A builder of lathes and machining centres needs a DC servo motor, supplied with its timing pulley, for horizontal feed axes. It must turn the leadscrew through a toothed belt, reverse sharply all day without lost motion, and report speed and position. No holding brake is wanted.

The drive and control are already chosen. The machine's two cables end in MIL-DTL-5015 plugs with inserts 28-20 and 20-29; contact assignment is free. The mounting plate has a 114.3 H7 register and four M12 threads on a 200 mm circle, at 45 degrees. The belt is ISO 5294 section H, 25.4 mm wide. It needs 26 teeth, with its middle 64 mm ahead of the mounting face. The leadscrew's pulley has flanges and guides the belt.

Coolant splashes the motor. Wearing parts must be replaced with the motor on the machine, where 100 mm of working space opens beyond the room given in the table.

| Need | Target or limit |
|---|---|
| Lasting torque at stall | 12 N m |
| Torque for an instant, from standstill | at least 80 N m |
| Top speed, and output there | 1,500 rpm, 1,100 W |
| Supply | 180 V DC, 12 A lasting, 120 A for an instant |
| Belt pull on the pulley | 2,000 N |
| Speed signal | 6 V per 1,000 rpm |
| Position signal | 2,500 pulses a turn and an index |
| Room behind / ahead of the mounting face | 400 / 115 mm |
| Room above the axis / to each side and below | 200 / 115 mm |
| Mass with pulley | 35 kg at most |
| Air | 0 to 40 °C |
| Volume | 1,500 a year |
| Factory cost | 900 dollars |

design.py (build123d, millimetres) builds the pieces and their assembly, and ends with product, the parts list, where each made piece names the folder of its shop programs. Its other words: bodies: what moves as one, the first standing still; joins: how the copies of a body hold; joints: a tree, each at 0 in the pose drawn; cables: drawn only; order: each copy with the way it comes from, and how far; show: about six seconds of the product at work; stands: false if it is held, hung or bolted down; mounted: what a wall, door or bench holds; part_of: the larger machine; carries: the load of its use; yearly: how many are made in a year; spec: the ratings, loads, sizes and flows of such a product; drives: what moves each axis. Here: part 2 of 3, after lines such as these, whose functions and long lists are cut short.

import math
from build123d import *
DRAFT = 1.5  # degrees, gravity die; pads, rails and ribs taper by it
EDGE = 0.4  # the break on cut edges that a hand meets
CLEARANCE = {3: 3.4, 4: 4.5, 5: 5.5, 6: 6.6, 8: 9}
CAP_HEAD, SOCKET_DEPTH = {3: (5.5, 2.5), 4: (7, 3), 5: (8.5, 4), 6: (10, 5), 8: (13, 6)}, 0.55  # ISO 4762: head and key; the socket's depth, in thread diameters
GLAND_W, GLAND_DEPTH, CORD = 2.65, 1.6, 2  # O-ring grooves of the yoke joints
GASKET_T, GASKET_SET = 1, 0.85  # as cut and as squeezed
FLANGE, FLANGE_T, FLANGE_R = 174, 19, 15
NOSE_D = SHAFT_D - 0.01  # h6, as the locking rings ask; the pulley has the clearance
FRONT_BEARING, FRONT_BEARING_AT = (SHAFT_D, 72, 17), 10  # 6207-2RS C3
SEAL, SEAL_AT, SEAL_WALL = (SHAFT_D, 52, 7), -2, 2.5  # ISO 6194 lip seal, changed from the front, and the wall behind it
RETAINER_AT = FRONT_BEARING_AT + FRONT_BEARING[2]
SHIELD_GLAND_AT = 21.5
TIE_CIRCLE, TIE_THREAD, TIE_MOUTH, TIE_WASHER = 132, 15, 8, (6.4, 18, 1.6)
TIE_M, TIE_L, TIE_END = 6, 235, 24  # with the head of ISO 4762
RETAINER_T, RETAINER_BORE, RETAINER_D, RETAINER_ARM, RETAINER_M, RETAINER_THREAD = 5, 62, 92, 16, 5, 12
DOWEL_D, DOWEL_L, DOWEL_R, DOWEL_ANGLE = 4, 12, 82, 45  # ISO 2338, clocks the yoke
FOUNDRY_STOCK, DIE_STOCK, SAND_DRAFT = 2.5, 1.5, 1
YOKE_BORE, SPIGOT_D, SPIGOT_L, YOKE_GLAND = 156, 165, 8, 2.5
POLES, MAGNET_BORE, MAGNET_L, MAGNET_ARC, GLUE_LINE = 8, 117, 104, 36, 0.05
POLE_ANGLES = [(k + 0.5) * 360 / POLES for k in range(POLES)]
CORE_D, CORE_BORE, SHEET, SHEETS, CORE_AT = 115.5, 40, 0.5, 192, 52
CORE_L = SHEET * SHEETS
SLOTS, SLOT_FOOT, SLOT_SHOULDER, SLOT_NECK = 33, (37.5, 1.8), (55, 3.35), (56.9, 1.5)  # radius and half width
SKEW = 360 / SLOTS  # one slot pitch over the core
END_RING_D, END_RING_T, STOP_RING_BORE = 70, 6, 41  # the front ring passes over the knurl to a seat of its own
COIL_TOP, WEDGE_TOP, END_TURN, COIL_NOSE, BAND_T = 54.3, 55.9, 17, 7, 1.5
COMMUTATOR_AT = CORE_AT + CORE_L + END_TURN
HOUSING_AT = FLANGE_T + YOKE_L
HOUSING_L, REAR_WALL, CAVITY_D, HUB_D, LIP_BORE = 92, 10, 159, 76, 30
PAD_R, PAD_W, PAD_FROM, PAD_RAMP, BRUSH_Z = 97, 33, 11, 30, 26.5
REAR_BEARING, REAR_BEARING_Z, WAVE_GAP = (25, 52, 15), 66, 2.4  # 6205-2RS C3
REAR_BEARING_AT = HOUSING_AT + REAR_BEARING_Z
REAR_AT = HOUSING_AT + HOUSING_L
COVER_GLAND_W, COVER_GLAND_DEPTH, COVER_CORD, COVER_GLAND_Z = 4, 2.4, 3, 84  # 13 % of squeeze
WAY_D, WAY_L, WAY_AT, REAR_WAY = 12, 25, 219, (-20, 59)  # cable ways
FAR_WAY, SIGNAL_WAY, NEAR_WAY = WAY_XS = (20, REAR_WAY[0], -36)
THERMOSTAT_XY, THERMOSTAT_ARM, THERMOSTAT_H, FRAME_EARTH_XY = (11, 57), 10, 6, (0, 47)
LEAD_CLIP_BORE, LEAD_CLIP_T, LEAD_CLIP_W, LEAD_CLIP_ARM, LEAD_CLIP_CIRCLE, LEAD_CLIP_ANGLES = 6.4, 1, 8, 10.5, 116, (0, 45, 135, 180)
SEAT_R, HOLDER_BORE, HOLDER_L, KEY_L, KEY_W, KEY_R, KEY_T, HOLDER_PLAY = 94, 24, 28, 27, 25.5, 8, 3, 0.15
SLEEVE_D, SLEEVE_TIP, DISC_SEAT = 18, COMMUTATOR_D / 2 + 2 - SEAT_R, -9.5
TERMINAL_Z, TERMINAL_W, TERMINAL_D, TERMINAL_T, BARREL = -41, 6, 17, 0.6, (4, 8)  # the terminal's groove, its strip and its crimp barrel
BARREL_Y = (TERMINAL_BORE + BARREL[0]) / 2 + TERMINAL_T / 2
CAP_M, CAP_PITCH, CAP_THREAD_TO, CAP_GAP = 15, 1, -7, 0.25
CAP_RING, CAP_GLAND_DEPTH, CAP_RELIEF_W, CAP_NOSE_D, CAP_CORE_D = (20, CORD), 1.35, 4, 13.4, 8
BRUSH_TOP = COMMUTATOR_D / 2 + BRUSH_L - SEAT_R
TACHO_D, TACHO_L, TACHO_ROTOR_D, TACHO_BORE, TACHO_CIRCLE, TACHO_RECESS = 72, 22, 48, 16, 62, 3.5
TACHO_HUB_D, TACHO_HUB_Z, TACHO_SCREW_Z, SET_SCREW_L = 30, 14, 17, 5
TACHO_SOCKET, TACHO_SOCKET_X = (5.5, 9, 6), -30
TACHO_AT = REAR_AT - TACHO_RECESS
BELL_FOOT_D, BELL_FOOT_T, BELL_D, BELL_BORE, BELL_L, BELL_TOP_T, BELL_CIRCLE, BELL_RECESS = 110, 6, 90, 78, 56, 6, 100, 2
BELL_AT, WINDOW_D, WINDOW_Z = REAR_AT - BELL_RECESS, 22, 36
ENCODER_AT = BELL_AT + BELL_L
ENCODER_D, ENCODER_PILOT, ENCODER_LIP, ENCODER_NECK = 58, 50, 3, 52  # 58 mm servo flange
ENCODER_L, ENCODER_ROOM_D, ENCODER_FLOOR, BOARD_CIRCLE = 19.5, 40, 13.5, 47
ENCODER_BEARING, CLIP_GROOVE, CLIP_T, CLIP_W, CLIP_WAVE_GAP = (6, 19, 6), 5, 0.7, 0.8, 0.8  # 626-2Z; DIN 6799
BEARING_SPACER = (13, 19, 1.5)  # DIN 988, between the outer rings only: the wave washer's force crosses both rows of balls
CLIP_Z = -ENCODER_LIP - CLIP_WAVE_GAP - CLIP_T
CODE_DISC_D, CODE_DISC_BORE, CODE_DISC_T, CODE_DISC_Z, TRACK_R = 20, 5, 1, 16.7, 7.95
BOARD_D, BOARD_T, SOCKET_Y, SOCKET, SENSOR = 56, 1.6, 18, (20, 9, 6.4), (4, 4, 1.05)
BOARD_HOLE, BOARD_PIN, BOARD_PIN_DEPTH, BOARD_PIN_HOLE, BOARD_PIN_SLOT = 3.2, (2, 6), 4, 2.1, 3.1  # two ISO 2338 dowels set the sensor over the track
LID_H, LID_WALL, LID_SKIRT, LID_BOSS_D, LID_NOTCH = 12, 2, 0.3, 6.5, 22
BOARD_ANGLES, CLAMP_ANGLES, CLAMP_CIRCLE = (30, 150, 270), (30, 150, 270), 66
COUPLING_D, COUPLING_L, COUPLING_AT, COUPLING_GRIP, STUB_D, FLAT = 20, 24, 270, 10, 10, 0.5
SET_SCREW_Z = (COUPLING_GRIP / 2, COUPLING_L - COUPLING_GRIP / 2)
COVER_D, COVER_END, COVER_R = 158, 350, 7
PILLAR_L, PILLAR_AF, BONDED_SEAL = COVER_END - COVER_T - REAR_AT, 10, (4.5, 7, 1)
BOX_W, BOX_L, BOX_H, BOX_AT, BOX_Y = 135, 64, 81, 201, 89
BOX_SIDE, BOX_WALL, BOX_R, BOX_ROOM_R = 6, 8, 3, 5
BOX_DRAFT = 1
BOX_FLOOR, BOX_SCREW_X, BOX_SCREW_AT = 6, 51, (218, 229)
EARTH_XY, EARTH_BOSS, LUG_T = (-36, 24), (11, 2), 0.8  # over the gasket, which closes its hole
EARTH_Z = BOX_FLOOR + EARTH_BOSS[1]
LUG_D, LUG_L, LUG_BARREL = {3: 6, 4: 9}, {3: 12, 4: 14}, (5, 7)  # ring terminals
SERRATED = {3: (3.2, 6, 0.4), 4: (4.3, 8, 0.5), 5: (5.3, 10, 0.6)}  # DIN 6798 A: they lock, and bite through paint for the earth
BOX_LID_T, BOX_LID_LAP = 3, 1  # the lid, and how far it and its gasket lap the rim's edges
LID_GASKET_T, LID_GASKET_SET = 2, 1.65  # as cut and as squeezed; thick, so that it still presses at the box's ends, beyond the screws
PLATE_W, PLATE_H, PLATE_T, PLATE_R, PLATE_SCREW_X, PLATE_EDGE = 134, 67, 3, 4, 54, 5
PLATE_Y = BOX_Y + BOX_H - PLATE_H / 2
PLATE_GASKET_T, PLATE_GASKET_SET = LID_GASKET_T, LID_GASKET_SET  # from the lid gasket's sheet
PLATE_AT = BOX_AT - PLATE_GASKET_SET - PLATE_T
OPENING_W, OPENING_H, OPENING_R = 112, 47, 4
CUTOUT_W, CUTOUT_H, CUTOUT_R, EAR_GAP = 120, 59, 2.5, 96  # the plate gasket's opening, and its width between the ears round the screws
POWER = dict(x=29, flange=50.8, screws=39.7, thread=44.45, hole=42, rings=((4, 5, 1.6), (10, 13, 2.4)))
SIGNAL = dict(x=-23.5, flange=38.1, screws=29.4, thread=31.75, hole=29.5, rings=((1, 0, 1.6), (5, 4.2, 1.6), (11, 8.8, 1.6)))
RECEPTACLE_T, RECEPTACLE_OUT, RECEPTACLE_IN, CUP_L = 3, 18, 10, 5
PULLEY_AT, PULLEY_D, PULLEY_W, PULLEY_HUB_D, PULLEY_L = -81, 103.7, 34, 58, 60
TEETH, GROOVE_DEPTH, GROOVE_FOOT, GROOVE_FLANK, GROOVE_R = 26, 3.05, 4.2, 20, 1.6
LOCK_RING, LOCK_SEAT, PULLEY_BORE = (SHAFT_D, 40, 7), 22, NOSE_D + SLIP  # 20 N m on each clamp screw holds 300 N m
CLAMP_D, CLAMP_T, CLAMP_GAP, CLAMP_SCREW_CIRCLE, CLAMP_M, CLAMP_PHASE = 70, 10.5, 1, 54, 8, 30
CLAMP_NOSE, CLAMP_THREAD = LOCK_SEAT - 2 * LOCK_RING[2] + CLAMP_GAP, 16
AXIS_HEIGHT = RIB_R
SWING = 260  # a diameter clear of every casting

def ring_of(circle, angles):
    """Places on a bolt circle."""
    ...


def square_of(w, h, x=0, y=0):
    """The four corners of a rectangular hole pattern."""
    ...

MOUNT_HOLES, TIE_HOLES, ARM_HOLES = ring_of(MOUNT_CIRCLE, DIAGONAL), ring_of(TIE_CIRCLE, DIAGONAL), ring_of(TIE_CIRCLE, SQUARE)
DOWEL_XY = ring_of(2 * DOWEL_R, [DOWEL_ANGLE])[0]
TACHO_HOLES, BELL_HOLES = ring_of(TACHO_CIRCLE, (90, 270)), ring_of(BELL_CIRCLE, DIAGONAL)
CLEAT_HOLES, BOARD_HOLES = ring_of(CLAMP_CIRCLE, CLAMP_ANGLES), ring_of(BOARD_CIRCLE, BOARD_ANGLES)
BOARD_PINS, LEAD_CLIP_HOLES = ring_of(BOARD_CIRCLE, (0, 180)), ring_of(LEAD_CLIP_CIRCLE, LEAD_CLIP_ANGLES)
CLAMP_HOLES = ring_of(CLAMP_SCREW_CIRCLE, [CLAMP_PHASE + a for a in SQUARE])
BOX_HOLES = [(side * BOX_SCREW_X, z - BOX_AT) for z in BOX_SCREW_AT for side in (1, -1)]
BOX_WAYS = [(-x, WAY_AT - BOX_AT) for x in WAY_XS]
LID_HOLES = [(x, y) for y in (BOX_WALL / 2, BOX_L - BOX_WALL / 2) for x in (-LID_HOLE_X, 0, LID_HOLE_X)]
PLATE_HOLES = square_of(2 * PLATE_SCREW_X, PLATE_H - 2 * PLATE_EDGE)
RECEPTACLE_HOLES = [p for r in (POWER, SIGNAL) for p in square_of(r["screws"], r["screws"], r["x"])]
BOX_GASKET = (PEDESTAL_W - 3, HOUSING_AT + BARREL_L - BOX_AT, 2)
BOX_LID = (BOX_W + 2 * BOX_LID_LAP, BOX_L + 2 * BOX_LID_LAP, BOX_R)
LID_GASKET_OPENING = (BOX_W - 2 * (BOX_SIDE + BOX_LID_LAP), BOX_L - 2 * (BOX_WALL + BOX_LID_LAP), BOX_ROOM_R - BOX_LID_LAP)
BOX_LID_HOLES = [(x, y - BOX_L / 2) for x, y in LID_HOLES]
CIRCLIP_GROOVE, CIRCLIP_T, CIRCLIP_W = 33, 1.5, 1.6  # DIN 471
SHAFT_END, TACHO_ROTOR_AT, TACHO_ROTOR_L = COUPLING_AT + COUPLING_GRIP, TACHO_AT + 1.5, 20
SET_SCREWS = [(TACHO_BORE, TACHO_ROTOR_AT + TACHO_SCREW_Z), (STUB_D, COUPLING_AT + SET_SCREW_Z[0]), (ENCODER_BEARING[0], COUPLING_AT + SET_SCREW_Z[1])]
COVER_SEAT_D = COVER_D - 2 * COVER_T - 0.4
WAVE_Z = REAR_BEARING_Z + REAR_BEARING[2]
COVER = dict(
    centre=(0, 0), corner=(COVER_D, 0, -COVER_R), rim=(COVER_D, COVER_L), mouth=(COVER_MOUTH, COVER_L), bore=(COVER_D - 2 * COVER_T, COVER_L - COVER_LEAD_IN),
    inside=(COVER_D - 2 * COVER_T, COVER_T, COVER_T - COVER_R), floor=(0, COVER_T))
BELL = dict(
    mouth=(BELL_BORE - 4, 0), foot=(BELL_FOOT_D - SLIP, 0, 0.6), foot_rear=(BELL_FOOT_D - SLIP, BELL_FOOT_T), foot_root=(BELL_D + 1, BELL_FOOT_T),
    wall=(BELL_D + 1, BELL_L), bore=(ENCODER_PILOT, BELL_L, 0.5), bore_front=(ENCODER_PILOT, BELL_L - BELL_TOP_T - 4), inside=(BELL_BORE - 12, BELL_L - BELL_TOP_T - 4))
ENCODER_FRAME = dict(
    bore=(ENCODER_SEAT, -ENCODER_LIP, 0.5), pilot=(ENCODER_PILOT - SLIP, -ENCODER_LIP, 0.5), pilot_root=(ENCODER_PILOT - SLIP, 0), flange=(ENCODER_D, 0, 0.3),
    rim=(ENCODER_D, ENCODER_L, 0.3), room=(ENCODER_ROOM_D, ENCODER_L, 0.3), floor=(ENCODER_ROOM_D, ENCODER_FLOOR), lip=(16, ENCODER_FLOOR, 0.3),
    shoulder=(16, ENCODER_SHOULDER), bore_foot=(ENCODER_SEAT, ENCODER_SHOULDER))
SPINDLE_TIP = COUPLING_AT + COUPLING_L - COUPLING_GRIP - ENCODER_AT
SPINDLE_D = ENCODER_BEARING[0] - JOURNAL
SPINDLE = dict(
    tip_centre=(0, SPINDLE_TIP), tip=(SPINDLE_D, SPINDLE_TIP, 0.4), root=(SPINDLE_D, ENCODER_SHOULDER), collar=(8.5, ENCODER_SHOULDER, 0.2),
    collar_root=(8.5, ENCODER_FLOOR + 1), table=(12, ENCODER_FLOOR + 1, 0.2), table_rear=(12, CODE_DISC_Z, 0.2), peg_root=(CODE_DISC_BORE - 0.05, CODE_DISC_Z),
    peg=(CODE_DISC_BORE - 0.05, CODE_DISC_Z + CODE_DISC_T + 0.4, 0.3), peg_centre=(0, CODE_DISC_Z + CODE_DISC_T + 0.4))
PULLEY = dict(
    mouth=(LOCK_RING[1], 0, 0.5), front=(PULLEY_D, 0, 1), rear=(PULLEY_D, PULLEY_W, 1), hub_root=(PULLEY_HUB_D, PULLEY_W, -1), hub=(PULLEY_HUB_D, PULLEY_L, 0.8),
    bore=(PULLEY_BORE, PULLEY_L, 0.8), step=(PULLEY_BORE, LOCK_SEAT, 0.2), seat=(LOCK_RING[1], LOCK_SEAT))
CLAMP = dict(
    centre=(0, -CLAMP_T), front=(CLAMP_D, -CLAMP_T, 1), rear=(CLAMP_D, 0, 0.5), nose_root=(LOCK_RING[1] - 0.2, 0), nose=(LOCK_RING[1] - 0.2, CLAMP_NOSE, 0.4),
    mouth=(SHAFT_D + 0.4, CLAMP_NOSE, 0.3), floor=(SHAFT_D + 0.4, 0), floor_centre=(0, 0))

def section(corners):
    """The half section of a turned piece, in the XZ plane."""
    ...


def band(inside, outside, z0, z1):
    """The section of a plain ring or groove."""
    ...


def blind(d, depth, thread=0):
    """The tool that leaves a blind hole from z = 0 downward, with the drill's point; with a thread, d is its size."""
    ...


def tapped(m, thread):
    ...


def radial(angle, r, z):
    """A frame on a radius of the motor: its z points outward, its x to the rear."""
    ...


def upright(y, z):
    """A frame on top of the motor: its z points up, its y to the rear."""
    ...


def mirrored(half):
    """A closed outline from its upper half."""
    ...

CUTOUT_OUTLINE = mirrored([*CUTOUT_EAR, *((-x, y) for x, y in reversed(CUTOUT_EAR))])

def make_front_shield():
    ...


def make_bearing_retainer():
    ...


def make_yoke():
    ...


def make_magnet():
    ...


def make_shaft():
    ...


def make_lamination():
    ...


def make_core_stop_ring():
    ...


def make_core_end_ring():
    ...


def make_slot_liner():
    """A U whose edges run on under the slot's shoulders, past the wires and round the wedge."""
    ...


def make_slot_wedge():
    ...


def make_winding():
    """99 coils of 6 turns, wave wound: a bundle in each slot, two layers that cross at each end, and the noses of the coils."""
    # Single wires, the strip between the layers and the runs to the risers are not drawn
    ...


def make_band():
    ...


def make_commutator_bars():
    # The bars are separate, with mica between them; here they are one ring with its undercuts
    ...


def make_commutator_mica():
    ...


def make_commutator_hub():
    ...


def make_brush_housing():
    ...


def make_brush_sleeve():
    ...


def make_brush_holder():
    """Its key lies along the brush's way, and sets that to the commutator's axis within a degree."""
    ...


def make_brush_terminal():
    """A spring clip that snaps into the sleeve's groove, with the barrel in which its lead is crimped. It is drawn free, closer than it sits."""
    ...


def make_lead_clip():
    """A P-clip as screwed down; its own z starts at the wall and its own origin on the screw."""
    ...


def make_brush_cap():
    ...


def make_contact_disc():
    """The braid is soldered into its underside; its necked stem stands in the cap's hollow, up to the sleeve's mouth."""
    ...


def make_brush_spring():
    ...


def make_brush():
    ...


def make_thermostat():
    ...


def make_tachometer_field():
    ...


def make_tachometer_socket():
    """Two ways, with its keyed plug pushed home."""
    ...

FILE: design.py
def make_tachometer_rotor():
    with BuildPart() as rotor:
        revolve(section([(TACHO_BORE, 0, 0.8), (TACHO_ROTOR_D, 0, -2), (TACHO_ROTOR_D, TACHO_HUB_Z, -2), (TACHO_HUB_D, TACHO_HUB_Z), (TACHO_HUB_D, TACHO_ROTOR_L),
                         (TACHO_BORE, TACHO_ROTOR_L, 0.5)]))
        with Locations(radial(0, 0, TACHO_SCREW_Z)):
            Cylinder(4 / 2, TACHO_HUB_D, align=(Align.CENTER, Align.CENTER, Align.MIN), mode=Mode.SUBTRACT)
    return rotor.part


def bell_casting():
    """The encoder mount as it leaves the die, with its machining stock."""
    foot, top, roof = BELL_FOOT_D + 2 * DIE_STOCK, BELL_L + DIE_STOCK, BELL_L - BELL_TOP_T
    with BuildPart() as casting:
        revolve(section([(BELL_BORE, -DIE_STOCK), (foot + 0.5, -DIE_STOCK), (foot, BELL_FOOT_T + 1), (BELL_D, BELL_FOOT_T + 1, -1), (BELL_D - 2.7, top, -2), (0, top), (0, roof),
                         (BELL_BORE - 2.7, roof, -2)]))
    return casting.part


def make_encoder_mount():
    with BuildPart() as bell:
        add(bell_casting())
        revolve(section(BELL), mode=Mode.INTERSECT)
        with Locations((0, 0, WINDOW_Z)):
            Cylinder(WINDOW_D / 2, SWING, rotation=(0, 90, 0), mode=Mode.SUBTRACT)
        with Locations(*BELL_HOLES):
            Hole(CLEARANCE[4] / 2)
        with Locations(*CLEAT_HOLES):
            Hole(3 / 2)
    return bell.part


def make_coupling():
    with BuildPart() as coupling:
        far, spindle = COUPLING_L - COUPLING_GRIP, ENCODER_BEARING[0]
        revolve(section([(STUB_D, 0, 0.5), (COUPLING_D, 0, 0.5), (COUPLING_D, COUPLING_L, 0.5), (spindle, COUPLING_L, 0.5), (spindle, far), (STUB_D, far)]))
        for k, z in enumerate((COUPLING_GRIP, COUPLING_L / 2, far)):
            with Locations(Rot(0, 0, 180 * k) * Pos(0, 2, z)):
                Box(2 * COUPLING_D, COUPLING_D, 0.6, align=(Align.CENTER, Align.MAX, Align.CENTER), mode=Mode.SUBTRACT)
        with Locations(*[radial(0, 0, z) for z in SET_SCREW_Z]):
            Cylinder(4 / 2, COUPLING_D, align=(Align.CENTER, Align.CENTER, Align.MIN), mode=Mode.SUBTRACT)
    return coupling.part


def make_encoder_frame():
    with BuildPart() as frame:
        revolve(section(ENCODER_FRAME))
        revolve(band(ENCODER_NECK, ENCODER_D + 1, ENCODER_LIP, ENCODER_LIP + 4), mode=Mode.SUBTRACT)
        with Locations(*[(x, y, ENCODER_L) for x, y in BOARD_HOLES]):
            add(tapped(3, 7.5), mode=Mode.SUBTRACT)
        with Locations(*[(x, y, ENCODER_L) for x, y in BOARD_PINS]):
            add(blind(BOARD_PIN[0], BOARD_PIN_DEPTH + 1), mode=Mode.SUBTRACT)
    return frame.part


def make_encoder_shaft():
    with BuildPart() as spindle:
        revolve(section(SPINDLE))
        revolve(band(CLIP_GROOVE, SPINDLE_D + 1, CLIP_Z, CLIP_Z + CLIP_W), mode=Mode.SUBTRACT)
        with Locations((ENCODER_BEARING[0] / 2 - FLAT, 0, SPINDLE_TIP)):
            Box(SPINDLE_D, SPINDLE_D, COUPLING_GRIP, align=(Align.MIN, Align.CENTER, Align.MIN), mode=Mode.SUBTRACT)
    return spindle.part


def make_code_disc():
    with BuildPart() as disc:
        revolve(band(CODE_DISC_BORE, CODE_DISC_D, 0, CODE_DISC_T))
    return disc.part


def make_encoder_board():
    with BuildPart() as board:
        with BuildSketch():
            Circle(BOARD_D / 2)
            with Locations(*BOARD_HOLES):
                Circle(BOARD_HOLE / 2, mode=Mode.SUBTRACT)
            with Locations(BOARD_PINS[0]):
                Circle(BOARD_PIN_HOLE / 2, mode=Mode.SUBTRACT)
            with Locations(BOARD_PINS[1]):
                SlotOverall(BOARD_PIN_SLOT, BOARD_PIN_HOLE, mode=Mode.SUBTRACT)
        extrude(amount=BOARD_T)
    return board.part


def make_encoder_sensor():
    with BuildPart() as sensor:
        Box(*SENSOR, align=(Align.CENTER, Align.CENTER, Align.MAX))
    return sensor.part


def make_encoder_socket():
    """Molex CLIK-Mate 2.0, 8 ways, side entry, with its keyed plug latched."""
    w, deep, h = SOCKET
    with BuildPart() as socket:
        Box(w, deep - 2, h, align=(Align.CENTER, Align.MIN, Align.MIN))
        with Locations((0, deep - 2, h / 2)):
            Box(w - 2.1, 2, h - 1, align=(Align.CENTER, Align.MIN, Align.CENTER))
    return socket.part


def encoder_cap_skin():
    return section([(0, LID_SKIRT), (ENCODER_D, LID_SKIRT), (ENCODER_D - 1, LID_H, -3), (0, LID_H)])


def make_encoder_cap():
    """Its three bosses stand on the board; its skirt stops just short of it."""
    inside, roof = ENCODER_D - 2 * LID_WALL, LID_H - LID_WALL
    with BuildPart(mode=Mode.PRIVATE) as room:
        revolve(section([(0, LID_SKIRT), (inside, LID_SKIRT), (inside - 0.8, roof, -1), (0, roof)]))
        with BuildSketch(Plane.XY.offset(roof)):
            with Locations(*[Rot(0, 0, a) * Pos(BOARD_CIRCLE / 2 + 3, 0) for a in BOARD_ANGLES]):
                SlotCenterToCenter(6, LID_BOSS_D + 0.4)
        extrude(amount=-roof, taper=1, mode=Mode.SUBTRACT)
    with BuildPart() as cap:
        revolve(encoder_cap_skin())
        add(room.part, mode=Mode.SUBTRACT)
        with Locations(*BOARD_HOLES):
            Cylinder(LID_BOSS_D / 2 - 0.2, LID_SKIRT, align=(Align.CENTER, Align.CENTER, Align.MIN))
            Cone(CLEARANCE[3] / 2 + 0.2, CLEARANCE[3] / 2, LID_H, align=(Align.CENTER, Align.CENTER, Align.MIN), mode=Mode.SUBTRACT)
        with BuildSketch(Plane.XZ):
            Trapezoid(LID_NOTCH, SOCKET[2] + 2, 85, align=(Align.CENTER, Align.MIN))
        extrude(amount=-ENCODER_D, mode=Mode.SUBTRACT)
    return cap.part


def make_encoder_clamp():
    """A servo cleat: its brim reaches into the encoder's groove."""
    body = CLAMP_CIRCLE - ENCODER_D - 0.4
    with BuildPart() as cleat:
        revolve(section([(3.2, 0.2), (body, 0.2), (body, ENCODER_LIP), (body + 4, ENCODER_LIP), (body + 4, ENCODER_LIP + 2), (3.2, ENCODER_LIP + 2)]))
    return cleat.part


def make_cover_pillar():
    with BuildPart() as pillar:
        with BuildSketch():
            RegularPolygon(PILLAR_AF / 2, 6, major_radius=False)
        extrude(amount=PILLAR_L)
        revolve(section([(0, 0), (5, 0), (5, -8, 0.5), (0, -8)]))
        with Locations((0, 0, PILLAR_L)):
            add(tapped(4, 12), mode=Mode.SUBTRACT)
    return pillar.part


def make_rear_cover():
    """Its own z runs from the outside of its closed end toward its rim."""
    with BuildPart() as cover:
        revolve(section(COVER))
        with Locations(*ARM_HOLES):
            Hole(CLEARANCE[4] / 2)
    return cover.part


# ---------------------------------------------------------------- terminal box

def box_casting():
    """The terminal box as it leaves the die, with stock on its front, top and underside; a slide forms the opening."""
    top, front = BOX_H + DIE_STOCK, BOX_R + 0.2
    with BuildPart() as casting:
        with BuildSketch(Plane.XY.offset(top)):
            with Locations((0, BOX_L)):
                RectangleRounded(BOX_W, BOX_L + front, BOX_R, align=(Align.CENTER, Align.MAX))
        extrude(amount=-top - DIE_STOCK, taper=BOX_DRAFT)
        add([box_room(), box_opening(front)], mode=Mode.SUBTRACT)
    return casting.part


def box_room():
    with BuildPart(mode=Mode.PRIVATE) as room:
        with BuildSketch(Plane.XY.offset(BOX_H + DIE_STOCK)):
            with Locations((0, BOX_L / 2)):
                RectangleRounded(BOX_W - 2 * BOX_SIDE, BOX_L - 2 * BOX_WALL, BOX_ROOM_R)
        extrude(amount=BOX_FLOOR - BOX_H - DIE_STOCK, taper=BOX_DRAFT)
        fillet(room.edges().group_by(Axis.Z)[0], 2)
        d, high = EARTH_BOSS
        with Locations((*EARTH_XY, BOX_FLOOR)):
            Cone(d / 2 + high, d / 2, high, align=(Align.CENTER, Align.CENTER, Align.MIN), mode=Mode.SUBTRACT)
    return room.part


def box_opening(reach):
    """The opening behind the connector plate, from inside the box to reach in front of it."""
    depth = reach + BOX_WALL + 3
    grown = depth * math.tan(math.radians(DRAFT))
    with BuildPart(mode=Mode.PRIVATE) as opening:
        with BuildSketch(Plane.XZ.offset(reach)):
            with Locations((0, PLATE_Y - BOX_Y)):
                RectangleRounded(OPENING_W + 2 * grown - 0.6, OPENING_H + 2 * grown - 0.6, OPENING_R + grown)
        extrude(amount=-depth, taper=DRAFT)
    return opening.part


def make_terminal_box():
    with BuildPart() as box:
        add(box_casting())
        Box(SWING, SWING, BOX_H, align=(Align.CENTER, Align.MIN, Align.MIN), mode=Mode.INTERSECT)
        underside, *_, rim = box.faces().filter_by(Plane.XY).sort_by(Axis.Z)
        chamfer(underside.edges() + rim.edges() + box.faces().sort_by(Axis.Y)[0].edges(), EDGE)
        for places, d in ((BOX_HOLES, CLEARANCE[5]), (BOX_WAYS, WAY_D)):
            with Locations(*places):
                Cylinder(d / 2, 2 * BOX_FLOOR + 2, mode=Mode.SUBTRACT)
        with Locations(EARTH_XY):
            Cylinder(4 / 2, 2 * EARTH_Z + 2, mode=Mode.SUBTRACT)
        with Locations(*[(x, y, BOX_H) for x, y in LID_HOLES]):
            add(tapped(3, 6), mode=Mode.SUBTRACT)
        with Locations(*[Pos(x, 0, PLATE_Y - BOX_Y + z) * Rot(90, 0, 0) for x, z in PLATE_HOLES]):
            Cylinder(3 / 2, 2 * BOX_WALL + 4, mode=Mode.SUBTRACT)
    return box.part


def make_connector_plate():
    with BuildPart() as plate:
        with BuildSketch():
            RectangleRounded(PLATE_W, PLATE_H, PLATE_R)
            for receptacle in (POWER, SIGNAL):
                with Locations((receptacle["x"], 0)):
                    Circle(receptacle["hole"] / 2, mode=Mode.SUBTRACT)
            with Locations(*PLATE_HOLES):
                Circle(CLEARANCE[3] / 2, mode=Mode.SUBTRACT)
            with Locations(*RECEPTACLE_HOLES):
                Circle(3 / 2, mode=Mode.SUBTRACT)
        extrude(amount=PLATE_T)
    return plate.part


def make_plate_gasket():
    """Its long sides are narrow, so that the plate still squeezes them midway between the screws."""
    with BuildSketch() as cutout:
        Polygon(*CUTOUT_OUTLINE, align=None)
        fillet(cutout.vertices(), CUTOUT_R)
    with BuildPart() as gasket:
        with BuildSketch():
            RectangleRounded(PLATE_W - 1, PLATE_H, PLATE_R)
            add(cutout.sketch, mode=Mode.SUBTRACT)
            with Locations(*PLATE_HOLES):
                Circle(CLEARANCE[3] / 2, mode=Mode.SUBTRACT)
        extrude(amount=PLATE_GASKET_T)
    return gasket.part


def make_box_gasket():
    with BuildPart() as gasket:
        with BuildSketch():
            RectangleRounded(*BOX_GASKET, align=(Align.CENTER, Align.MIN))
            for places, d in ((BOX_HOLES, CLEARANCE[5]), (BOX_WAYS, WAY_D)):
                with Locations(*places):
                    Circle(d / 2, mode=Mode.SUBTRACT)
        extrude(amount=GASKET_T)
    return gasket.part


def lid_plan():
    """The outline and the screw holes that the box's lid and its gasket share, about their middle."""
    with BuildSketch() as plan:
        RectangleRounded(*BOX_LID)
        with Locations(*BOX_LID_HOLES):
            Circle(CLEARANCE[3] / 2, mode=Mode.SUBTRACT)
    return plan.sketch


def make_box_lid():
    with BuildPart() as lid:
        extrude(lid_plan(), amount=BOX_LID_T)
    return lid.part


def make_lid_gasket():
    with BuildPart() as gasket:
        with BuildSketch():
            add(lid_plan())
            RectangleRounded(*LID_GASKET_OPENING, mode=Mode.SUBTRACT)
        extrude(amount=LID_GASKET_T)
    return gasket.part


def receptacle_flange(size):
    with BuildSketch() as flange:
        RectangleRounded(size["flange"], size["flange"], 4)
        with Locations(*square_of(size["screws"], size["screws"])):
            Circle(CLEARANCE[3] / 2, mode=Mode.SUBTRACT)
        Circle(size["hole"] / 2 - 2.5, mode=Mode.SUBTRACT)
    return flange.sketch


def make_receptacle_shell(size):
    """Its own z points out of the box, from the back of its flange."""
    bore, mouth, end = size["hole"] - 5, size["thread"] - 5, RECEPTACLE_T + RECEPTACLE_OUT
    with BuildPart() as shell:
        extrude(receptacle_flange(size), amount=RECEPTACLE_T)
        revolve(section([(bore, -RECEPTACLE_IN), (size["hole"] - 1, -RECEPTACLE_IN, 0.5), (size["hole"] - 1, 1), (size["thread"] - 1.5, 1), (size["thread"] - 1.5, RECEPTACLE_T + 2),
                         (size["thread"], RECEPTACLE_T + 2.75), (size["thread"], end, 1), (mouth, end, 0.3), (mouth, RECEPTACLE_T + 2), (bore, RECEPTACLE_T + 2)]))
        with Locations((0, mouth / 2, RECEPTACLE_T + 2)):
            Box(2, 2.4, RECEPTACLE_OUT - 4, align=(Align.CENTER, Align.CENTER, Align.MIN))
    return shell.part


def contacts(count, r):
    return ring_of(2 * r, [90 + (k + 0.5) * 360 / count for k in range(count)])


def make_receptacle_insert(size):
    with BuildPart() as insert:
        revolve(band(0, size["hole"] - 5, -RECEPTACLE_IN, RECEPTACLE_T + 2))
        with BuildSketch(Plane.XY.offset(-RECEPTACLE_IN - CUP_L)):
            for count, r, pin in size["rings"]:
                with Locations(*contacts(count, r)):
                    Circle(pin / 2)
        extrude(amount=CUP_L + RECEPTACLE_IN + RECEPTACLE_OUT - 1)
        chamfer(insert.edges().group_by(Axis.Z)[-1], 0.45)
    return insert.part


def make_receptacle_gasket(size):
    with BuildPart() as gasket:
        extrude(receptacle_flange(size), amount=GASKET_T)
        Hole(size["hole"] / 2)
    return gasket.part


def make_grommet():
    with BuildPart() as grommet:
        revolve(section([(9, -BOX_FLOOR), (WAY_D + 0.2, -BOX_FLOOR, 0.5), (WAY_D + 0.2, 0), (WAY_D + 2.5, 0), (WAY_D + 2.5, 1.5, -1), (9, 1.5)]))
    return grommet.part


def make_earth_lug(m):
    d, long = LUG_BARREL
    with BuildPart() as terminal:
        with BuildSketch():
            Circle(LUG_D[m] / 2)
            Rectangle(LUG_L[m] - 2, d - 0.5, align=(Align.MIN, Align.CENTER))
            Circle(SERRATED[m][0] / 2, mode=Mode.SUBTRACT)
        extrude(amount=LUG_T)
        with Locations((LUG_L[m] - long / 2, 0, d / 2)):
            Cylinder(d / 2, long, rotation=(0, 90, 0))
    return terminal.part

# ---------------------------------------------------------------- pulley

def pulley_rim():
    """The outline of the teeth: straight flanks, rounded at tip and root."""
    root, flare = PULLEY_D / 2 - GROOVE_DEPTH, math.tan(math.radians(GROOVE_FLANK))
    with BuildSketch() as rim:
        Circle(PULLEY_D / 2)
        with PolarLocations(0, TEETH):
            Polygon(*reversed(mirrored([(root, GROOVE_FOOT / 2), (root + 2 * GROOVE_DEPTH, GROOVE_FOOT / 2 + 2 * GROOVE_DEPTH * flare)])), align=None, mode=Mode.SUBTRACT)
        fillet(rim.vertices(), GROOVE_R)
    return rim.sketch


def make_pulley():
    with BuildPart() as pulley:
        extrude(pulley_rim(), amount=PULLEY_W)
        chamfer(pulley.edges().filter_by(Plane.XY), EDGE)
        Cylinder(PULLEY_HUB_D / 2 + 2, PULLEY_L, align=(Align.CENTER, Align.CENTER, Align.MIN))
        revolve(section(PULLEY), mode=Mode.INTERSECT)
        with Locations(*[Pos(x, y, 0) * Rot(180, 0, 0) for x, y in CLAMP_HOLES]):
            add(tapped(CLAMP_M, CLAMP_THREAD), mode=Mode.SUBTRACT)
    return pulley.part


def make_clamp_plate():
    with BuildPart() as plate:
        revolve(section(CLAMP))
        with Locations(*CLAMP_HOLES):
            Hole(CLEARANCE[CLAMP_M] / 2)
    return plate.part


def make_locking_ring(outer):
    """One ring of a taper pair, as clamped."""
    bore, outside, width = LOCK_RING
    low, high, stagger = bore + 0.9, outside - 0.9, 1
    cone = lambda z: (high + (low - high) * z / width, z)
    with BuildPart() as ring:
        if outer:
            revolve(section([cone(stagger), (outside, stagger), (outside, width, 0.4), cone(width)]))
        else:
            revolve(section([(NOSE_D, 0), cone(0), cone(width - stagger), (NOSE_D, width - stagger)]))
    return ring.part


# ---------------------------------------------------------------- standard parts

def make_bearing_ring(size, outer):
    """A ring of a sealed ball bearing; the outer one carries the seals and the row of balls, which runs in the inner one's track."""
    # Balls and cage are one torus
    bore, outside, width = size
    land, shield, edge = bore + 0.3 * (outside - bore), outside - 0.28 * (outside - bore), min(1, width / 18)
    with BuildPart() as ring:
        if outer:
            revolve(section([(land + 0.1, 0.4), (shield, 0.4), (shield, 0), (outside, 0, edge), (outside, width, edge), (shield, width), (shield, width - 0.4), (land + 0.1, width - 0.4)]))
        else:
            revolve(section([(bore, 0, edge), (land, 0), (land, width), (bore, width, edge)]))
        with Locations((0, 0, width / 2)):
            Torus((bore + outside) / 4, 0.15 * (outside - bore) + (0 if outer else 0.01), mode=Mode.ADD if outer else Mode.SUBTRACT)
    return ring.part


def make_lip_seal():
    """Its own z runs from its back toward its lip, which faces the coolant outside."""
    bore, outside, width = SEAL
    with BuildPart() as seal:
        revolve(section([(bore + 2, 0), (outside + 0.25, 0, 0.6), (outside + 0.25, width), (outside - 3, width), (outside - 3, 2), (bore + 4.5, 2), (bore + 4.5, width - 1),
                         (bore + 1, width - 1), (bore - 0.3, width - 2), (bore + 2, 2)]))
    return seal.part


def make_circlip():
    with BuildPart() as clip:
        with BuildSketch():
            with Locations((0, -0.7)):
                Circle(CIRCLIP_GROOVE / 2 + 3.2)
            with Locations((-3.6, CIRCLIP_GROOVE / 2 + 2.4), (3.6, CIRCLIP_GROOVE / 2 + 2.4)):
                Circle(3)
                Circle(1.25, mode=Mode.SUBTRACT)
            Circle(CIRCLIP_GROOVE / 2, mode=Mode.SUBTRACT)
            Rectangle(2, CIRCLIP_GROOVE, align=(Align.CENTER, Align.MIN), mode=Mode.SUBTRACT)
        extrude(amount=CIRCLIP_T)
    return clip.part


def make_e_clip():
    with BuildPart() as clip:
        with BuildSketch():
            Circle(5.5)
            Circle(CLIP_GROOVE / 2, mode=Mode.SUBTRACT)
            Rectangle(CLIP_GROOVE * 2, 4.1, align=(Align.MIN, Align.CENTER), mode=Mode.SUBTRACT)
        extrude(amount=CLIP_T)
    return clip.part


def make_wave_washer(bore, outside, strip, waves, gap):
    """Drawn 0.15 into each face that it presses on."""
    rise = (gap + 0.3 - strip) / 2
    rims = [Edge.make_spline([Vector(d / 2, 0, rise * (1 + math.cos(math.radians(waves * a))) - 0.15).rotate(Axis.Z, a) for a in range(0, 360, 15)], periodic=True) for d in (bore, outside)]
    with BuildPart() as washer:
        add(Solid.extrude(Face.make_surface_from_curves(*rims), (0, 0, strip)))
    return washer.part


def make_o_ring(bore, cord):
    with BuildPart() as ring:
        Torus((bore + cord) / 2, cord / 2)
    return ring.part


def make_nut():
    """ISO 4032 M3."""
    with BuildPart() as nut:
        with BuildSketch():
            RegularPolygon(5.5 / 2, 6, major_radius=False)
        extrude(amount=2.4)
        revolve(section([(3, 0), (6.4, 0, 0.4), (6.4, 2.4, 0.4), (3, 2.4)]), mode=Mode.INTERSECT)
    return nut.part


def make_washer(bore, outside, thick):
    with BuildPart() as washer:
        revolve(band(bore, outside, 0, thick))
    return washer.part


def make_serrated_washer(m):
    """As screwed flat."""
    bore, outside, thick = SERRATED[m]
    with BuildPart() as washer:
        with BuildSketch():
            Circle(outside / 2)
            Circle(bore / 2, mode=Mode.SUBTRACT)
            with PolarLocations(outside / 2, 11):
                Rectangle((outside - bore) / 2, 0.3, mode=Mode.SUBTRACT)
        extrude(amount=thick)
    return washer.part


def make_dowel(d, length):
    with BuildPart() as dowel:
        revolve(section([(0, 0), (d, 0, d / 10), (d, length, d / 10), (0, length)]))
    return dowel.part


def make_cap_screw(m, length):
    head, key = CAP_HEAD[m]
    with BuildPart() as screw:
        revolve(section([(0, -length), (m, -length, min(0.6, 0.12 * m)), (m, 0), (head, 0), (head, m, m / 10), (0, m)]))
        with BuildSketch(Plane.XY.offset(m)):
            RegularPolygon(key / 2, 6, major_radius=False)
        extrude(amount=-SOCKET_DEPTH * m, mode=Mode.SUBTRACT)
    return screw.part


def make_tie_bolt():
    return make_cap_screw(TIE_M, TIE_L)


def make_pan_screw(m, length):
    head, high = {3: (5.6, 2.4), 4: (8, 3.1)}[m]
    with BuildPart() as screw:
        revolve(section([(0, -length), (m, -length, 0.12 * m), (m, 0), (head, 0), (head, high, -0.55 * high), (0, high)]))
        with BuildSketch(Plane.XY.offset(high)):
            for angle in (0, 90):
                Rectangle(m, m / 4.5, rotation=angle)
        extrude(amount=-0.6 * high, mode=Mode.SUBTRACT)
    return screw.part


def make_set_screw(length):
    with BuildPart() as screw:
        revolve(section([(0, -length), (4, -length, 0.48), (4, 0), (0, 0)]))
        with BuildSketch():
            RegularPolygon(1, 6, major_radius=False)
        extrude(amount=-2.3, mode=Mode.SUBTRACT)
    return screw.part


# ---------------------------------------------------------------- places

MOTOR = Location(Plane((0, 0, AXIS_HEIGHT), x_dir=(0, 1, 0), z_dir=(1, 0, 0)))
FLIP = Rot(0, 180, 0)
BOX = MOTOR * upright(BOX_Y, BOX_AT)
RIM = BOX * Pos(0, BOX_L / 2, BOX_H)
BRUSHES = [MOTOR * radial(a, SEAT_R, HOUSING_AT + BRUSH_Z) for a in POLE_ANGLES]
RECEPTACLE_AT = PLATE_AT - GASKET_SET
BOARD_AT = ENCODER_AT + ENCODER_L
CLAMP_AT = PULLEY_AT - CLAMP_GAP
SQUEEZE = (GASKET_T - GASKET_SET) / 2


def on_axis(z, turn=0, x=0, y=0):
    return MOTOR * Pos(x, y, z) * Rot(0, 0, turn)


def each(places, z):
    return [on_axis(z, 0, x, y) for x, y in places]


# ---------------------------------------------------------------- harness, in the motor's frame

POWER_WIRE, SIGNAL_WIRE, ENCODER_CABLE, MARKER_L, MARKER_T = 2.8, 2.2, 4, 7, 0.4  # a power wire is 2.5 mm2 in PTFE
CLIP_RING, WAY_RING, BUNDLE_RING = 1.65, 2.85, 3.2  # the circles' radii on which leads lie together in a clip, in a way and in the box
CUPS_AT, BRUSH_AT, WALL_AT = RECEPTACLE_AT + RECEPTACLE_IN + CUP_L, HOUSING_AT + BRUSH_Z, REAR_AT - REAR_WALL
TERMINAL_MIDDLE, WAY_FOOT = TERMINAL_Z + TERMINAL_W / 2, 58
SMALL_CUPS, LARGE_CUPS = ([(POWER["x"] + x, PLATE_Y + y) for x, y in contacts(count, r)] for count, r, _ in POWER["rings"])
# Two bundles, each of four brush leads and a signal pair, lie side by side under the box's lid, with slack so that the connector plate can be drawn off.
# A bundle has its corners, and for each lead a cup and the z at which the lead turns into it.
FAR, NEAR = 1, -1
LOOPS = {FAR: [(FAR_WAY, 100, WAY_AT), (53, 125, 226), (53, 159, 215), (-27, 159, 216), (-26, 142, 237), (2, 134, 232)],
         NEAR: [(NEAR_WAY, 103, WAY_AT), (-42, 128, 235), (-50, 160, 230), (52, 163, 222), (53, 161, 249), (44, 142, 245)]}
ENDS = {FAR: [(LARGE_CUPS[5], 242), (LARGE_CUPS[4], 245), (LARGE_CUPS[3], 229), (LARGE_CUPS[2], 225), (SMALL_CUPS[1], 217), (SMALL_CUPS[0], 230)],
        NEAR: [(LARGE_CUPS[8], 223), (LARGE_CUPS[0], 220), (LARGE_CUPS[6], 242), (LARGE_CUPS[7], 241), (SMALL_CUPS[3], 242), (SMALL_CUPS[2], 228)]}
LIVE_CUPS = [cup for ends in ENDS.values() for cup, _ in ends[:4]]


def world(point):
    return (MOTOR * Pos(*point)).position


def lead(d, finish, corners):
    """A wire through corners, bent at a little over three diameters."""
    corners = [world(p) for p in corners]
    through = [(corners[0], (corners[1] - corners[0]).normalized())]
    for before, corner, after in zip(corners, corners[1:], corners[2:]):
        come, go = (corner - before).normalized(), (after - corner).normalized()
        reach = 3.4 * d * math.tan(math.radians(come.get_angle(go)) / 2)
        start, straight = through[-1][0], corner - come * reach - through[-1][0]
        ties = max(1, round(straight.length / 16))
        through += [*((start + straight * (k + 1) / ties, come) for k in range(ties)), (corner + go * reach, go)]
    through.append((corners[-1], through[-1][1]))
    return {"d": d, "finish": finish, "through": [["frame", list(p), list(way)] for p, way in through]}


def strand(side, k):
    """Lead k of a bundle: from the foot of its way, round the bundle's corners and into its cup."""
    corners, come = [Vector(p) for p in LOOPS[side]], Vector(0, 1, 0)
    (across, back), = ring_of(2, [120 - 60 * k])
    offset = Vector(side * across, 0, back)
    run = [Vector(corners[0].X, WAY_FOOT, WAY_AT) + offset * WAY_RING]
    for n, corner in enumerate(corners):
        go = (corners[n + 1] - corner).normalized() if n + 1 < len(corners) else come
        offset -= come * offset.dot(come + go) / come.dot(come + go)
        run.append(corner + offset * (BUNDLE_RING if n else WAY_RING))
        come = go
    return [*map(tuple, run), *into(*ENDS[side][k])]


def into(cup, z):
    return [(*cup, z), (*cup, CUPS_AT)]


def from_brush(side, k):
    """From the terminal of brush k, counted from below, to the rear wall and round the hub through the clips. The top one goes straight to its way."""
    angle, step = POLE_ANGLES[k - 2], 180 / POLES
    x, y, z = (radial(angle, SEAT_R + TERMINAL_MIDDLE, BRUSH_AT) * Pos(BARREL[1], BARREL_Y, 0)).position
    run = [(x, y, z), (x, y, z + 14)]
    if k < 3:
        out, back = ring_of(2 * CLIP_RING, (150, 30, 270))[k]
        circle = (LEAD_CLIP_CIRCLE + 2 * (out - LEAD_CLIP_ARM)) / math.cos(math.radians(step / 2))
        run += [(*p, WALL_AT - LEAD_CLIP_T - LEAD_CLIP_BORE / 2 + back) for p in ring_of(circle, [angle + (n - 0.5) * step for n in range(7 - 2 * k)])]
    return [(side * x, y, z) for x, y, z in run]


def from_thermostat(k):
    x, y = THERMOSTAT_XY[0] + (1.5, -1.5)[k], THERMOSTAT_XY[1] - THERMOSTAT_ARM
    return [(x, y, WALL_AT - THERMOSTAT_H), (x, y, WAY_AT + (-1, 2)[k])]


def signal_way(across, back, top):
    """In through the rear wall, forward, and up the signal way to the height top."""
    x, y = SIGNAL_WAY + across, REAR_WAY[1] + back
    return [(x, y, WAY_AT + back), (x, top, WAY_AT + back)]


def from_tachometer(k):
    y, z, (across, back) = (-2, 2)[k], BELL_AT + WINDOW_Z + (-1.5, 1.5)[k], ((-2.6, -0.3), (-1.8, 2.2))[k]
    return [(TACHO_SOCKET_X, y, TACHO_AT + TACHO_L + TACHO_SOCKET[2]), (TACHO_SOCKET_X, y, z), (-53, y, z), (-50, 35, z - 6), (SIGNAL_WAY + across, REAR_WAY[1] + back, z - 14),
            *signal_way(across, back, 107)]


def from_lug(place, m, straight):
    """Out of the barrel of a ring terminal at a place in the motor's frame."""
    return [tuple((place * Pos(LUG_L[m] + x, 0, LUG_BARREL[0] / 2)).position) for x in (0, straight)]


WHITE_LEADS = {
    FAR: [*[(POWER_WIRE, from_brush(FAR, k) + strand(FAR, k)) for k in range(4)], *[(SIGNAL_WIRE, from_thermostat(k) + strand(FAR, 4 + k)) for k in range(2)]],
    NEAR: [*[(POWER_WIRE, from_brush(NEAR, k) + strand(NEAR, k)) for k in range(4)], *[(SIGNAL_WIRE, from_tachometer(k) + strand(NEAR, 4 + k)[2:]) for k in range(2)]]}
BOX_STUD, FRAME_STUD = upright(BOX_Y, BOX_AT) * Pos(*EARTH_XY, EARTH_Z), Pos(*FRAME_EARTH_XY, WALL_AT) * FLIP
PLATE_STUD = Pos(RECEPTACLE_HOLES[2][0], PLATE_Y + RECEPTACLE_HOLES[2][1], PLATE_AT + PLATE_T)
BOX_LUG, STRAP_LUG = (BOX_STUD * Pos(0, 0, SERRATED[4][2] + k * LUG_T) * Rot(0, 0, angle) for k, angle in enumerate((90, 30)))
FRAME_LUG, PLATE_LUG = FRAME_STUD * Pos(0, 0, SERRATED[4][2]), PLATE_STUD * Pos(0, 0, SERRATED[3][2]) * Rot(0, 0, 180)
EARTH_LEADS = [
    [*from_lug(BOX_LUG, 4, 17), (-6, 133, 246), (11, 172, 244), *into(LARGE_CUPS[9], 230)],
    [*from_lug(FRAME_LUG, 4, 13), (SIGNAL_WAY - 0.5, WAY_FOOT - 2, WAY_AT - 3), (SIGNAL_WAY - 0.5, 118, WAY_AT - 3), (-13, 124, 213), *into(LARGE_CUPS[1], 234)],
    [*from_lug(PLATE_LUG, 3, 10), (-13, 116, WAY_AT), *reversed(from_lug(STRAP_LUG, 4, 14))]]
PLUG = (0, SOCKET_Y + SOCKET[1], BOARD_AT + BOARD_T + SOCKET[2] / 2)
ENCODER_LEAD = [PLUG, (0, PLUG[1] + 8, PLUG[2]), (SIGNAL_WAY + 2.2, REAR_WAY[1] + 0.6, PLUG[2]), *signal_way(2.2, 0.6, 103), (SIGNAL["x"], 116, 234), *into((SIGNAL["x"], PLATE_Y), 234)]
# Where the markers of a bundle's even and odd leads stand: on which leg of its loop, and how far along it
MARKER_SPOTS = {FAR: ((2, 0.8), (4, 0.55)), NEAR: ((2, 0.35), (1, 0.45))}


def between(start, end, share):
    start, end = world(start), world(end)
    return Location(Plane(start + (end - start) * share, z_dir=end - start))


def marker_place(side, k):
    leg, share = MARKER_SPOTS[side][k % 2]
    return between(*strand(side, k)[leg + 1:leg + 3], share)


TIED = [between(*LOOPS[side][leg:leg + 2], share) for side, leg, share in ((FAR, 2, 0.45), (NEAR, 2, 0.65))]
TIE_SPAN = TIED[1].position - TIED[0].position
TIE_PLACE = Location(Plane(TIED[0].position + TIE_SPAN / 2, x_dir=TIE_SPAN, z_dir=TIE_SPAN.cross(TIED[1].z_axis.direction - TIED[0].z_axis.direction).cross(TIE_SPAN)))


def make_marker(d):
    with BuildPart() as marker:
        revolve(band(d, d + 2 * MARKER_T, -MARKER_L / 2, MARKER_L / 2))
    return marker.part


def make_cable_tie():
    """Drawn tight round both bundles, where they lie side by side."""
    inside = 2 * BUNDLE_RING + POWER_WIRE + 0.6
    with BuildPart() as tie:
        with BuildSketch():
            SlotCenterToCenter(TIE_SPAN.length, inside + 2)
            SlotCenterToCenter(TIE_SPAN.length, inside, mode=Mode.SUBTRACT)
        extrude(amount=1.25, both=True)
        with Locations((0, inside / 2 + 2, 0)):
            Box(4.5, 3.5, 4.5)
    return tie.part


def make_cup_sleeve():
    """Shrunk over an armature lead and its solder cup, so that nothing live is bare when the lid is off."""
    cup, wall = POWER["rings"][1][2], 1
    with BuildPart() as sleeve:
        revolve(section([(cup, -CUP_L), (cup + wall, -CUP_L), (cup + wall, -1.5), (POWER_WIRE + wall, -0.5), (POWER_WIRE + wall, CUP_L), (POWER_WIRE, CUP_L), (POWER_WIRE, -0.3), (cup, -1.3)]))
    return sleeve.part


if __name__ == "__main__":
    lamination, liner, wedge, magnet = make_lamination(), make_slot_liner(), make_slot_wedge(), make_magnet()
    tape, grommet, pillar, cleat, washer = make_band(), make_grommet(), make_cover_pillar(), make_encoder_clamp(), make_washer(*TIE_WASHER)
    holder, sleeve, brush, spring, disc, cap = make_brush_holder(), make_brush_sleeve(), make_brush(), make_brush_spring(), make_contact_disc(), make_brush_cap()
    cap_ring, inner_cone, outer_cone = make_o_ring(*CAP_RING), make_locking_ring(False), make_locking_ring(True)
    small_inner, small_outer = make_bearing_ring(ENCODER_BEARING, False), make_bearing_ring(ENCODER_BEARING, True)
    terminal, lead_clip, earth_lug, board_pin = make_brush_terminal(), make_lead_clip(), make_earth_lug(4), make_dowel(*BOARD_PIN)
    receptacle_washer, earth_washer, box_washer = (make_serrated_washer(m) for m in (3, 4, 5))
    m8x25, m5x16, m4x12, m3x30, m3x20 = (make_cap_screw(*s) for s in ((CLAMP_M, 25), (5, 16), (4, 12), (3, 30), (3, 20)))
    m3x12, m3x10, m3x8, m4x10, m4x8 = (make_pan_screw(*s) for s in ((3, 12), (3, 10), (3, 8), (4, 10), (4, 8)))
    tie_bolt, set_screw, bonded_seal, cup_sleeve = make_tie_bolt(), make_set_screw(SET_SCREW_L), make_washer(*BONDED_SEAL), make_cup_sleeve()
    power_marker, signal_marker = make_marker(POWER_WIRE), make_marker(SIGNAL_WIRE)
    small_bearings = [on_axis(ENCODER_AT - ENCODER_LIP + k * (ENCODER_BEARING[2] + BEARING_SPACER[2])) for k in range(2)]
    cones = [on_axis(PULLEY_AT + LOCK_SEAT - k * LOCK_RING[2]) for k in (1, 2)]
    power, signal = (on_axis(RECEPTACLE_AT, 0, r["x"], PLATE_Y) * FLIP for r in (POWER, SIGNAL))
    thermostat = on_axis(WALL_AT, 0, *THERMOSTAT_XY) * FLIP
    lead_clips = [on_axis(WALL_AT, a + 180, *xy) * FLIP for a, xy in zip(LEAD_CLIP_ANGLES, LEAD_CLIP_HOLES)]
    flange_holes = [on_axis(RECEPTACLE_AT - RECEPTACLE_T, 0, x, PLATE_Y + y) * FLIP for x, y in RECEPTACLE_HOLES]
    flange_screws = [place * Pos(0, 0, SERRATED[3][2]) for place in flange_holes]
    lid_holes = [RIM * Pos(x, y, LID_GASKET_SET + BOX_LID_T) for x, y in BOX_LID_HOLES]
    assembly = Compound(children=[
        on_axis(0) * make_front_shield(),  # Front shield-1
        on_axis(SEAL_AT + SEAL[2]) * FLIP * make_lip_seal(),  # Shaft seal-1
        on_axis(SHIELD_GLAND_AT + GLAND_W / 2) * make_o_ring(YOKE_BORE - 2 * GLAND_DEPTH, CORD),  # Front O-ring-1
        on_axis(FLANGE_T - DOWEL_L / 2, 0, *DOWEL_XY) * make_dowel(DOWEL_D, DOWEL_L),  # Dowel-1
        on_axis(FRONT_BEARING_AT) * make_bearing_ring(FRONT_BEARING, True),  # Front bearing outer ring-1
        on_axis(FRONT_BEARING_AT) * make_bearing_ring(FRONT_BEARING, False),  # Front bearing inner ring-1
        on_axis(FRONT_BEARING_AT - CIRCLIP_T) * make_circlip(),  # Circlip-1
        on_axis(RETAINER_AT) * make_bearing_retainer(),  # Bearing retainer-1
        *[place * m5x16 for place in each(ARM_HOLES, RETAINER_AT + RETAINER_T)],  # Retainer screw with thread lock
        on_axis(FLANGE_T) * make_yoke(),  # Yoke-1
        on_axis(HOUSING_AT + YOKE_GLAND + GLAND_W / 2) * make_o_ring(SPIGOT_D - 2 * GLAND_DEPTH, CORD),  # Rear O-ring-1
        *[on_axis(CORE_AT + (CORE_L - MAGNET_L) / 2, a - MAGNET_ARC / 2) * magnet for a in POLE_ANGLES],  # Field magnet
        on_axis(0) * make_shaft(),  # Shaft-1
        on_axis(CORE_AT - END_RING_T) * make_core_stop_ring(),  # Core stop ring-1
        on_axis(CORE_AT + CORE_L) * make_core_end_ring(),  # Core end ring-1
        *[on_axis(CORE_AT + k * SHEET, SKEW * (k + 0.5) / SHEETS) * lamination for k in range(SHEETS)],  # Lamination
        *[on_axis(CORE_AT, k * SKEW) * liner for k in range(SLOTS)],  # Slot liner
        *[on_axis(CORE_AT, k * SKEW) * wedge for k in range(SLOTS)],  # Slot wedge
        on_axis(CORE_AT) * make_winding(),  # Armature winding-1
        *[on_axis(z) * tape for z in (CORE_AT - END_TURN, COMMUTATOR_AT - COIL_NOSE)],  # End turn band
        on_axis(COMMUTATOR_AT) * make_commutator_bars(),  # Commutator bars-1
        on_axis(COMMUTATOR_AT) * make_commutator_mica(),  # Commutator mica-1
        on_axis(COMMUTATOR_AT) * make_commutator_hub(),  # Commutator hub-1
        on_axis(REAR_BEARING_AT) * make_bearing_ring(REAR_BEARING, True),  # Rear bearing outer ring-1
        on_axis(REAR_BEARING_AT) * make_bearing_ring(REAR_BEARING, False),  # Rear bearing inner ring-1
        on_axis(HOUSING_AT + WAVE_Z) * make_wave_washer(44.5, REAR_BEARING[1] + 0.04, 0.6, 4, WAVE_GAP),  # Wave washer-1
        on_axis(HOUSING_AT) * make_brush_housing(),  # Brush housing-1
        *[place * washer for place in each(TIE_HOLES, REAR_AT)],  # Tie bolt washer
        *[place * tie_bolt for place in each(TIE_HOLES, REAR_AT + TIE_WASHER[2])],  # Tie bolt
        *[place * holder for place in BRUSHES],  # Brush holder
        *[place * sleeve for place in BRUSHES],  # Brush sleeve
        *[place * Pos(0, 0, TERMINAL_MIDDLE) * Rot(180 * (90 < a < 270), 0, 0) * terminal for place, a in zip(BRUSHES, POLE_ANGLES)],  # Brush terminal
        *[place * lead_clip for place in lead_clips],  # Lead clip
        *[place * Pos(0, 0, 2 * LEAD_CLIP_T) * m3x8 for place in lead_clips],  # Lead clip screw
        *[place * Pos(0, 0, BRUSH_TOP) * brush for place in BRUSHES],  # Carbon brush
        *[place * Pos(0, 0, BRUSH_TOP) * spring for place in BRUSHES],  # Brush spring
        *[place * Pos(0, 0, DISC_SEAT) * disc for place in BRUSHES],  # Contact disc
        *[place * Pos(0, 0, KEY_T + CAP_GAP) * cap for place in BRUSHES],  # Brush cap
        *[place * Pos(0, 0, KEY_T + (CAP_GAP + CAP_GLAND_DEPTH) / 2) * cap_ring for place in BRUSHES],  # Cap O-ring
        thermostat * make_thermostat(),  # Thermostat-1
        thermostat * Pos(0, 0, 1) * m3x8,  # Thermostat screw-1
        on_axis(TACHO_AT) * make_tachometer_field(),  # Tachometer field-1
        on_axis(TACHO_AT + TACHO_L, 0, TACHO_SOCKET_X) * make_tachometer_socket(),  # Tachometer socket-1
        on_axis(TACHO_ROTOR_AT) * make_tachometer_rotor(),  # Tachometer rotor-1
        *[place * m3x30 for place in each(TACHO_HOLES, TACHO_AT + TACHO_L)],  # Tachometer screw
        on_axis(COUPLING_AT) * make_coupling(),  # Coupling-1
        *[MOTOR * radial(0, d / 2 - FLAT + SET_SCREW_L, z) * set_screw for d, z in SET_SCREWS],  # Set screw with thread lock
        on_axis(BELL_AT) * make_encoder_mount(),  # Encoder mount-1
        *[place * m4x12 for place in each(BELL_HOLES, BELL_AT + BELL_FOOT_T)],  # Mount screw
        on_axis(ENCODER_AT) * make_encoder_frame(),  # Encoder frame-1
        *[place * small_outer for place in small_bearings],  # Encoder bearing outer ring
        *[place * small_inner for place in small_bearings],  # Encoder bearing inner ring
        small_bearings[0] * Pos(0, 0, ENCODER_BEARING[2]) * make_washer(*BEARING_SPACER),  # Bearing spacer-1
        *[place * board_pin for place in each(BOARD_PINS, BOARD_AT - BOARD_PIN_DEPTH)],  # Board dowel
        on_axis(ENCODER_AT) * make_encoder_shaft(),  # Encoder shaft-1
        on_axis(ENCODER_AT + CLIP_Z + CLIP_T) * make_wave_washer(6.2, 9.6, 0.1, 3, CLIP_WAVE_GAP),  # Small wave washer-1
        on_axis(ENCODER_AT + CLIP_Z) * make_e_clip(),  # Encoder clip-1
        on_axis(ENCODER_AT + CODE_DISC_Z) * make_code_disc(),  # Encoder disc-1
        on_axis(BOARD_AT) * make_encoder_board(),  # Encoder board-1
        on_axis(BOARD_AT, 0, 0, -TRACK_R) * make_encoder_sensor(),  # Encoder sensor-1
        on_axis(BOARD_AT + BOARD_T, 0, 0, SOCKET_Y) * make_encoder_socket(),  # Encoder socket-1
        on_axis(BOARD_AT + BOARD_T) * make_encoder_cap(),  # Encoder cap-1
        *[place * m3x20 for place in each(BOARD_HOLES, BOARD_AT + BOARD_T + LID_H)],  # Encoder screw
        *[place * cleat for place in each(CLEAT_HOLES, ENCODER_AT)],  # Encoder clamp
        *[place * m3x10 for place in each(CLEAT_HOLES, ENCODER_AT + ENCODER_LIP + 2)],  # Encoder clamp screw
        *[place * pillar for place in each(ARM_HOLES, REAR_AT)],  # Cover pillar
        on_axis(HOUSING_AT + COVER_GLAND_Z + COVER_GLAND_W / 2) * make_o_ring(COVER_SEAT_D - 2 * COVER_GLAND_DEPTH, COVER_CORD),  # Cover O-ring-1
        on_axis(COVER_END) * FLIP * make_rear_cover(),  # Rear cover-1
        *[place * bonded_seal for place in each(ARM_HOLES, COVER_END)],  # Cover screw seal
        *[place * m4x10 for place in each(ARM_HOLES, COVER_END + BONDED_SEAL[2])],  # Cover screw
        BOX * Pos(0, 0, SQUEEZE - GASKET_T) * make_box_gasket(),  # Box gasket-1
        BOX * make_terminal_box(),  # Terminal box-1
        *[BOX * Pos(x, y, BOX_FLOOR) * box_washer for x, y in BOX_HOLES],  # Box washer
        *[BOX * Pos(x, y, BOX_FLOOR + SERRATED[5][2]) * m5x16 for x, y in BOX_HOLES],  # Box screw
        *[place * grommet for place in [*(BOX * Pos(x, y, BOX_FLOOR) for x, y in BOX_WAYS), on_axis(REAR_AT, 0, *REAR_WAY)]],  # Grommet
        *[MOTOR * stud * earth_washer for stud in (FRAME_STUD, BOX_STUD)],  # Earth washer
        *[MOTOR * place * earth_lug for place in (FRAME_LUG, BOX_LUG, STRAP_LUG)],  # Earth lug
        *[MOTOR * place * Pos(0, 0, LUG_T) * m4x8 for place in (FRAME_LUG, STRAP_LUG)],  # Earth screw
        on_axis(BOX_AT - (PLATE_GASKET_T + PLATE_GASKET_SET) / 2, 0, 0, PLATE_Y) * make_plate_gasket(),  # Plate gasket-1
        on_axis(PLATE_AT, 0, 0, PLATE_Y) * make_connector_plate(),  # Connector plate-1
        *[on_axis(PLATE_AT, 0, x, PLATE_Y + y) * FLIP * m3x10 for x, y in PLATE_HOLES],  # Plate screw
        power * Pos(0, 0, SQUEEZE - GASKET_T) * make_receptacle_gasket(POWER),  # Power gasket-1
        power * make_receptacle_shell(POWER),  # Power receptacle-1
        power * make_receptacle_insert(POWER),  # Power contacts-1

        signal * Pos(0, 0, SQUEEZE - GASKET_T) * make_receptacle_gasket(SIGNAL),  # Signal gasket-1
        signal * make_receptacle_shell(SIGNAL),  # Signal receptacle-1
        signal * make_receptacle_insert(SIGNAL),  # Signal contacts-1
        *[place * receptacle_washer for place in [*flange_holes, MOTOR * PLATE_STUD]],  # Receptacle washer
        *[place * m3x8 for place in flange_screws[:2] + flange_screws[3:]],  # Receptacle screw
        flange_screws[2] * m3x12,  # Bonding screw-1
        MOTOR * PLATE_LUG * make_earth_lug(3),  # Bonding lug-1
        MOTOR * PLATE_LUG * Pos(0, 0, LUG_T) * make_nut(),  # Bonding nut-1
        *[place * cup_sleeve for place in each(LIVE_CUPS, CUPS_AT)],  # Cup sleeve
        *[marker_place(side, k) * power_marker for side in LOOPS for k in range(4)],  # Power lead marker
        *[marker_place(side, k) * signal_marker for side in LOOPS for k in (4, 5)],  # Signal lead marker
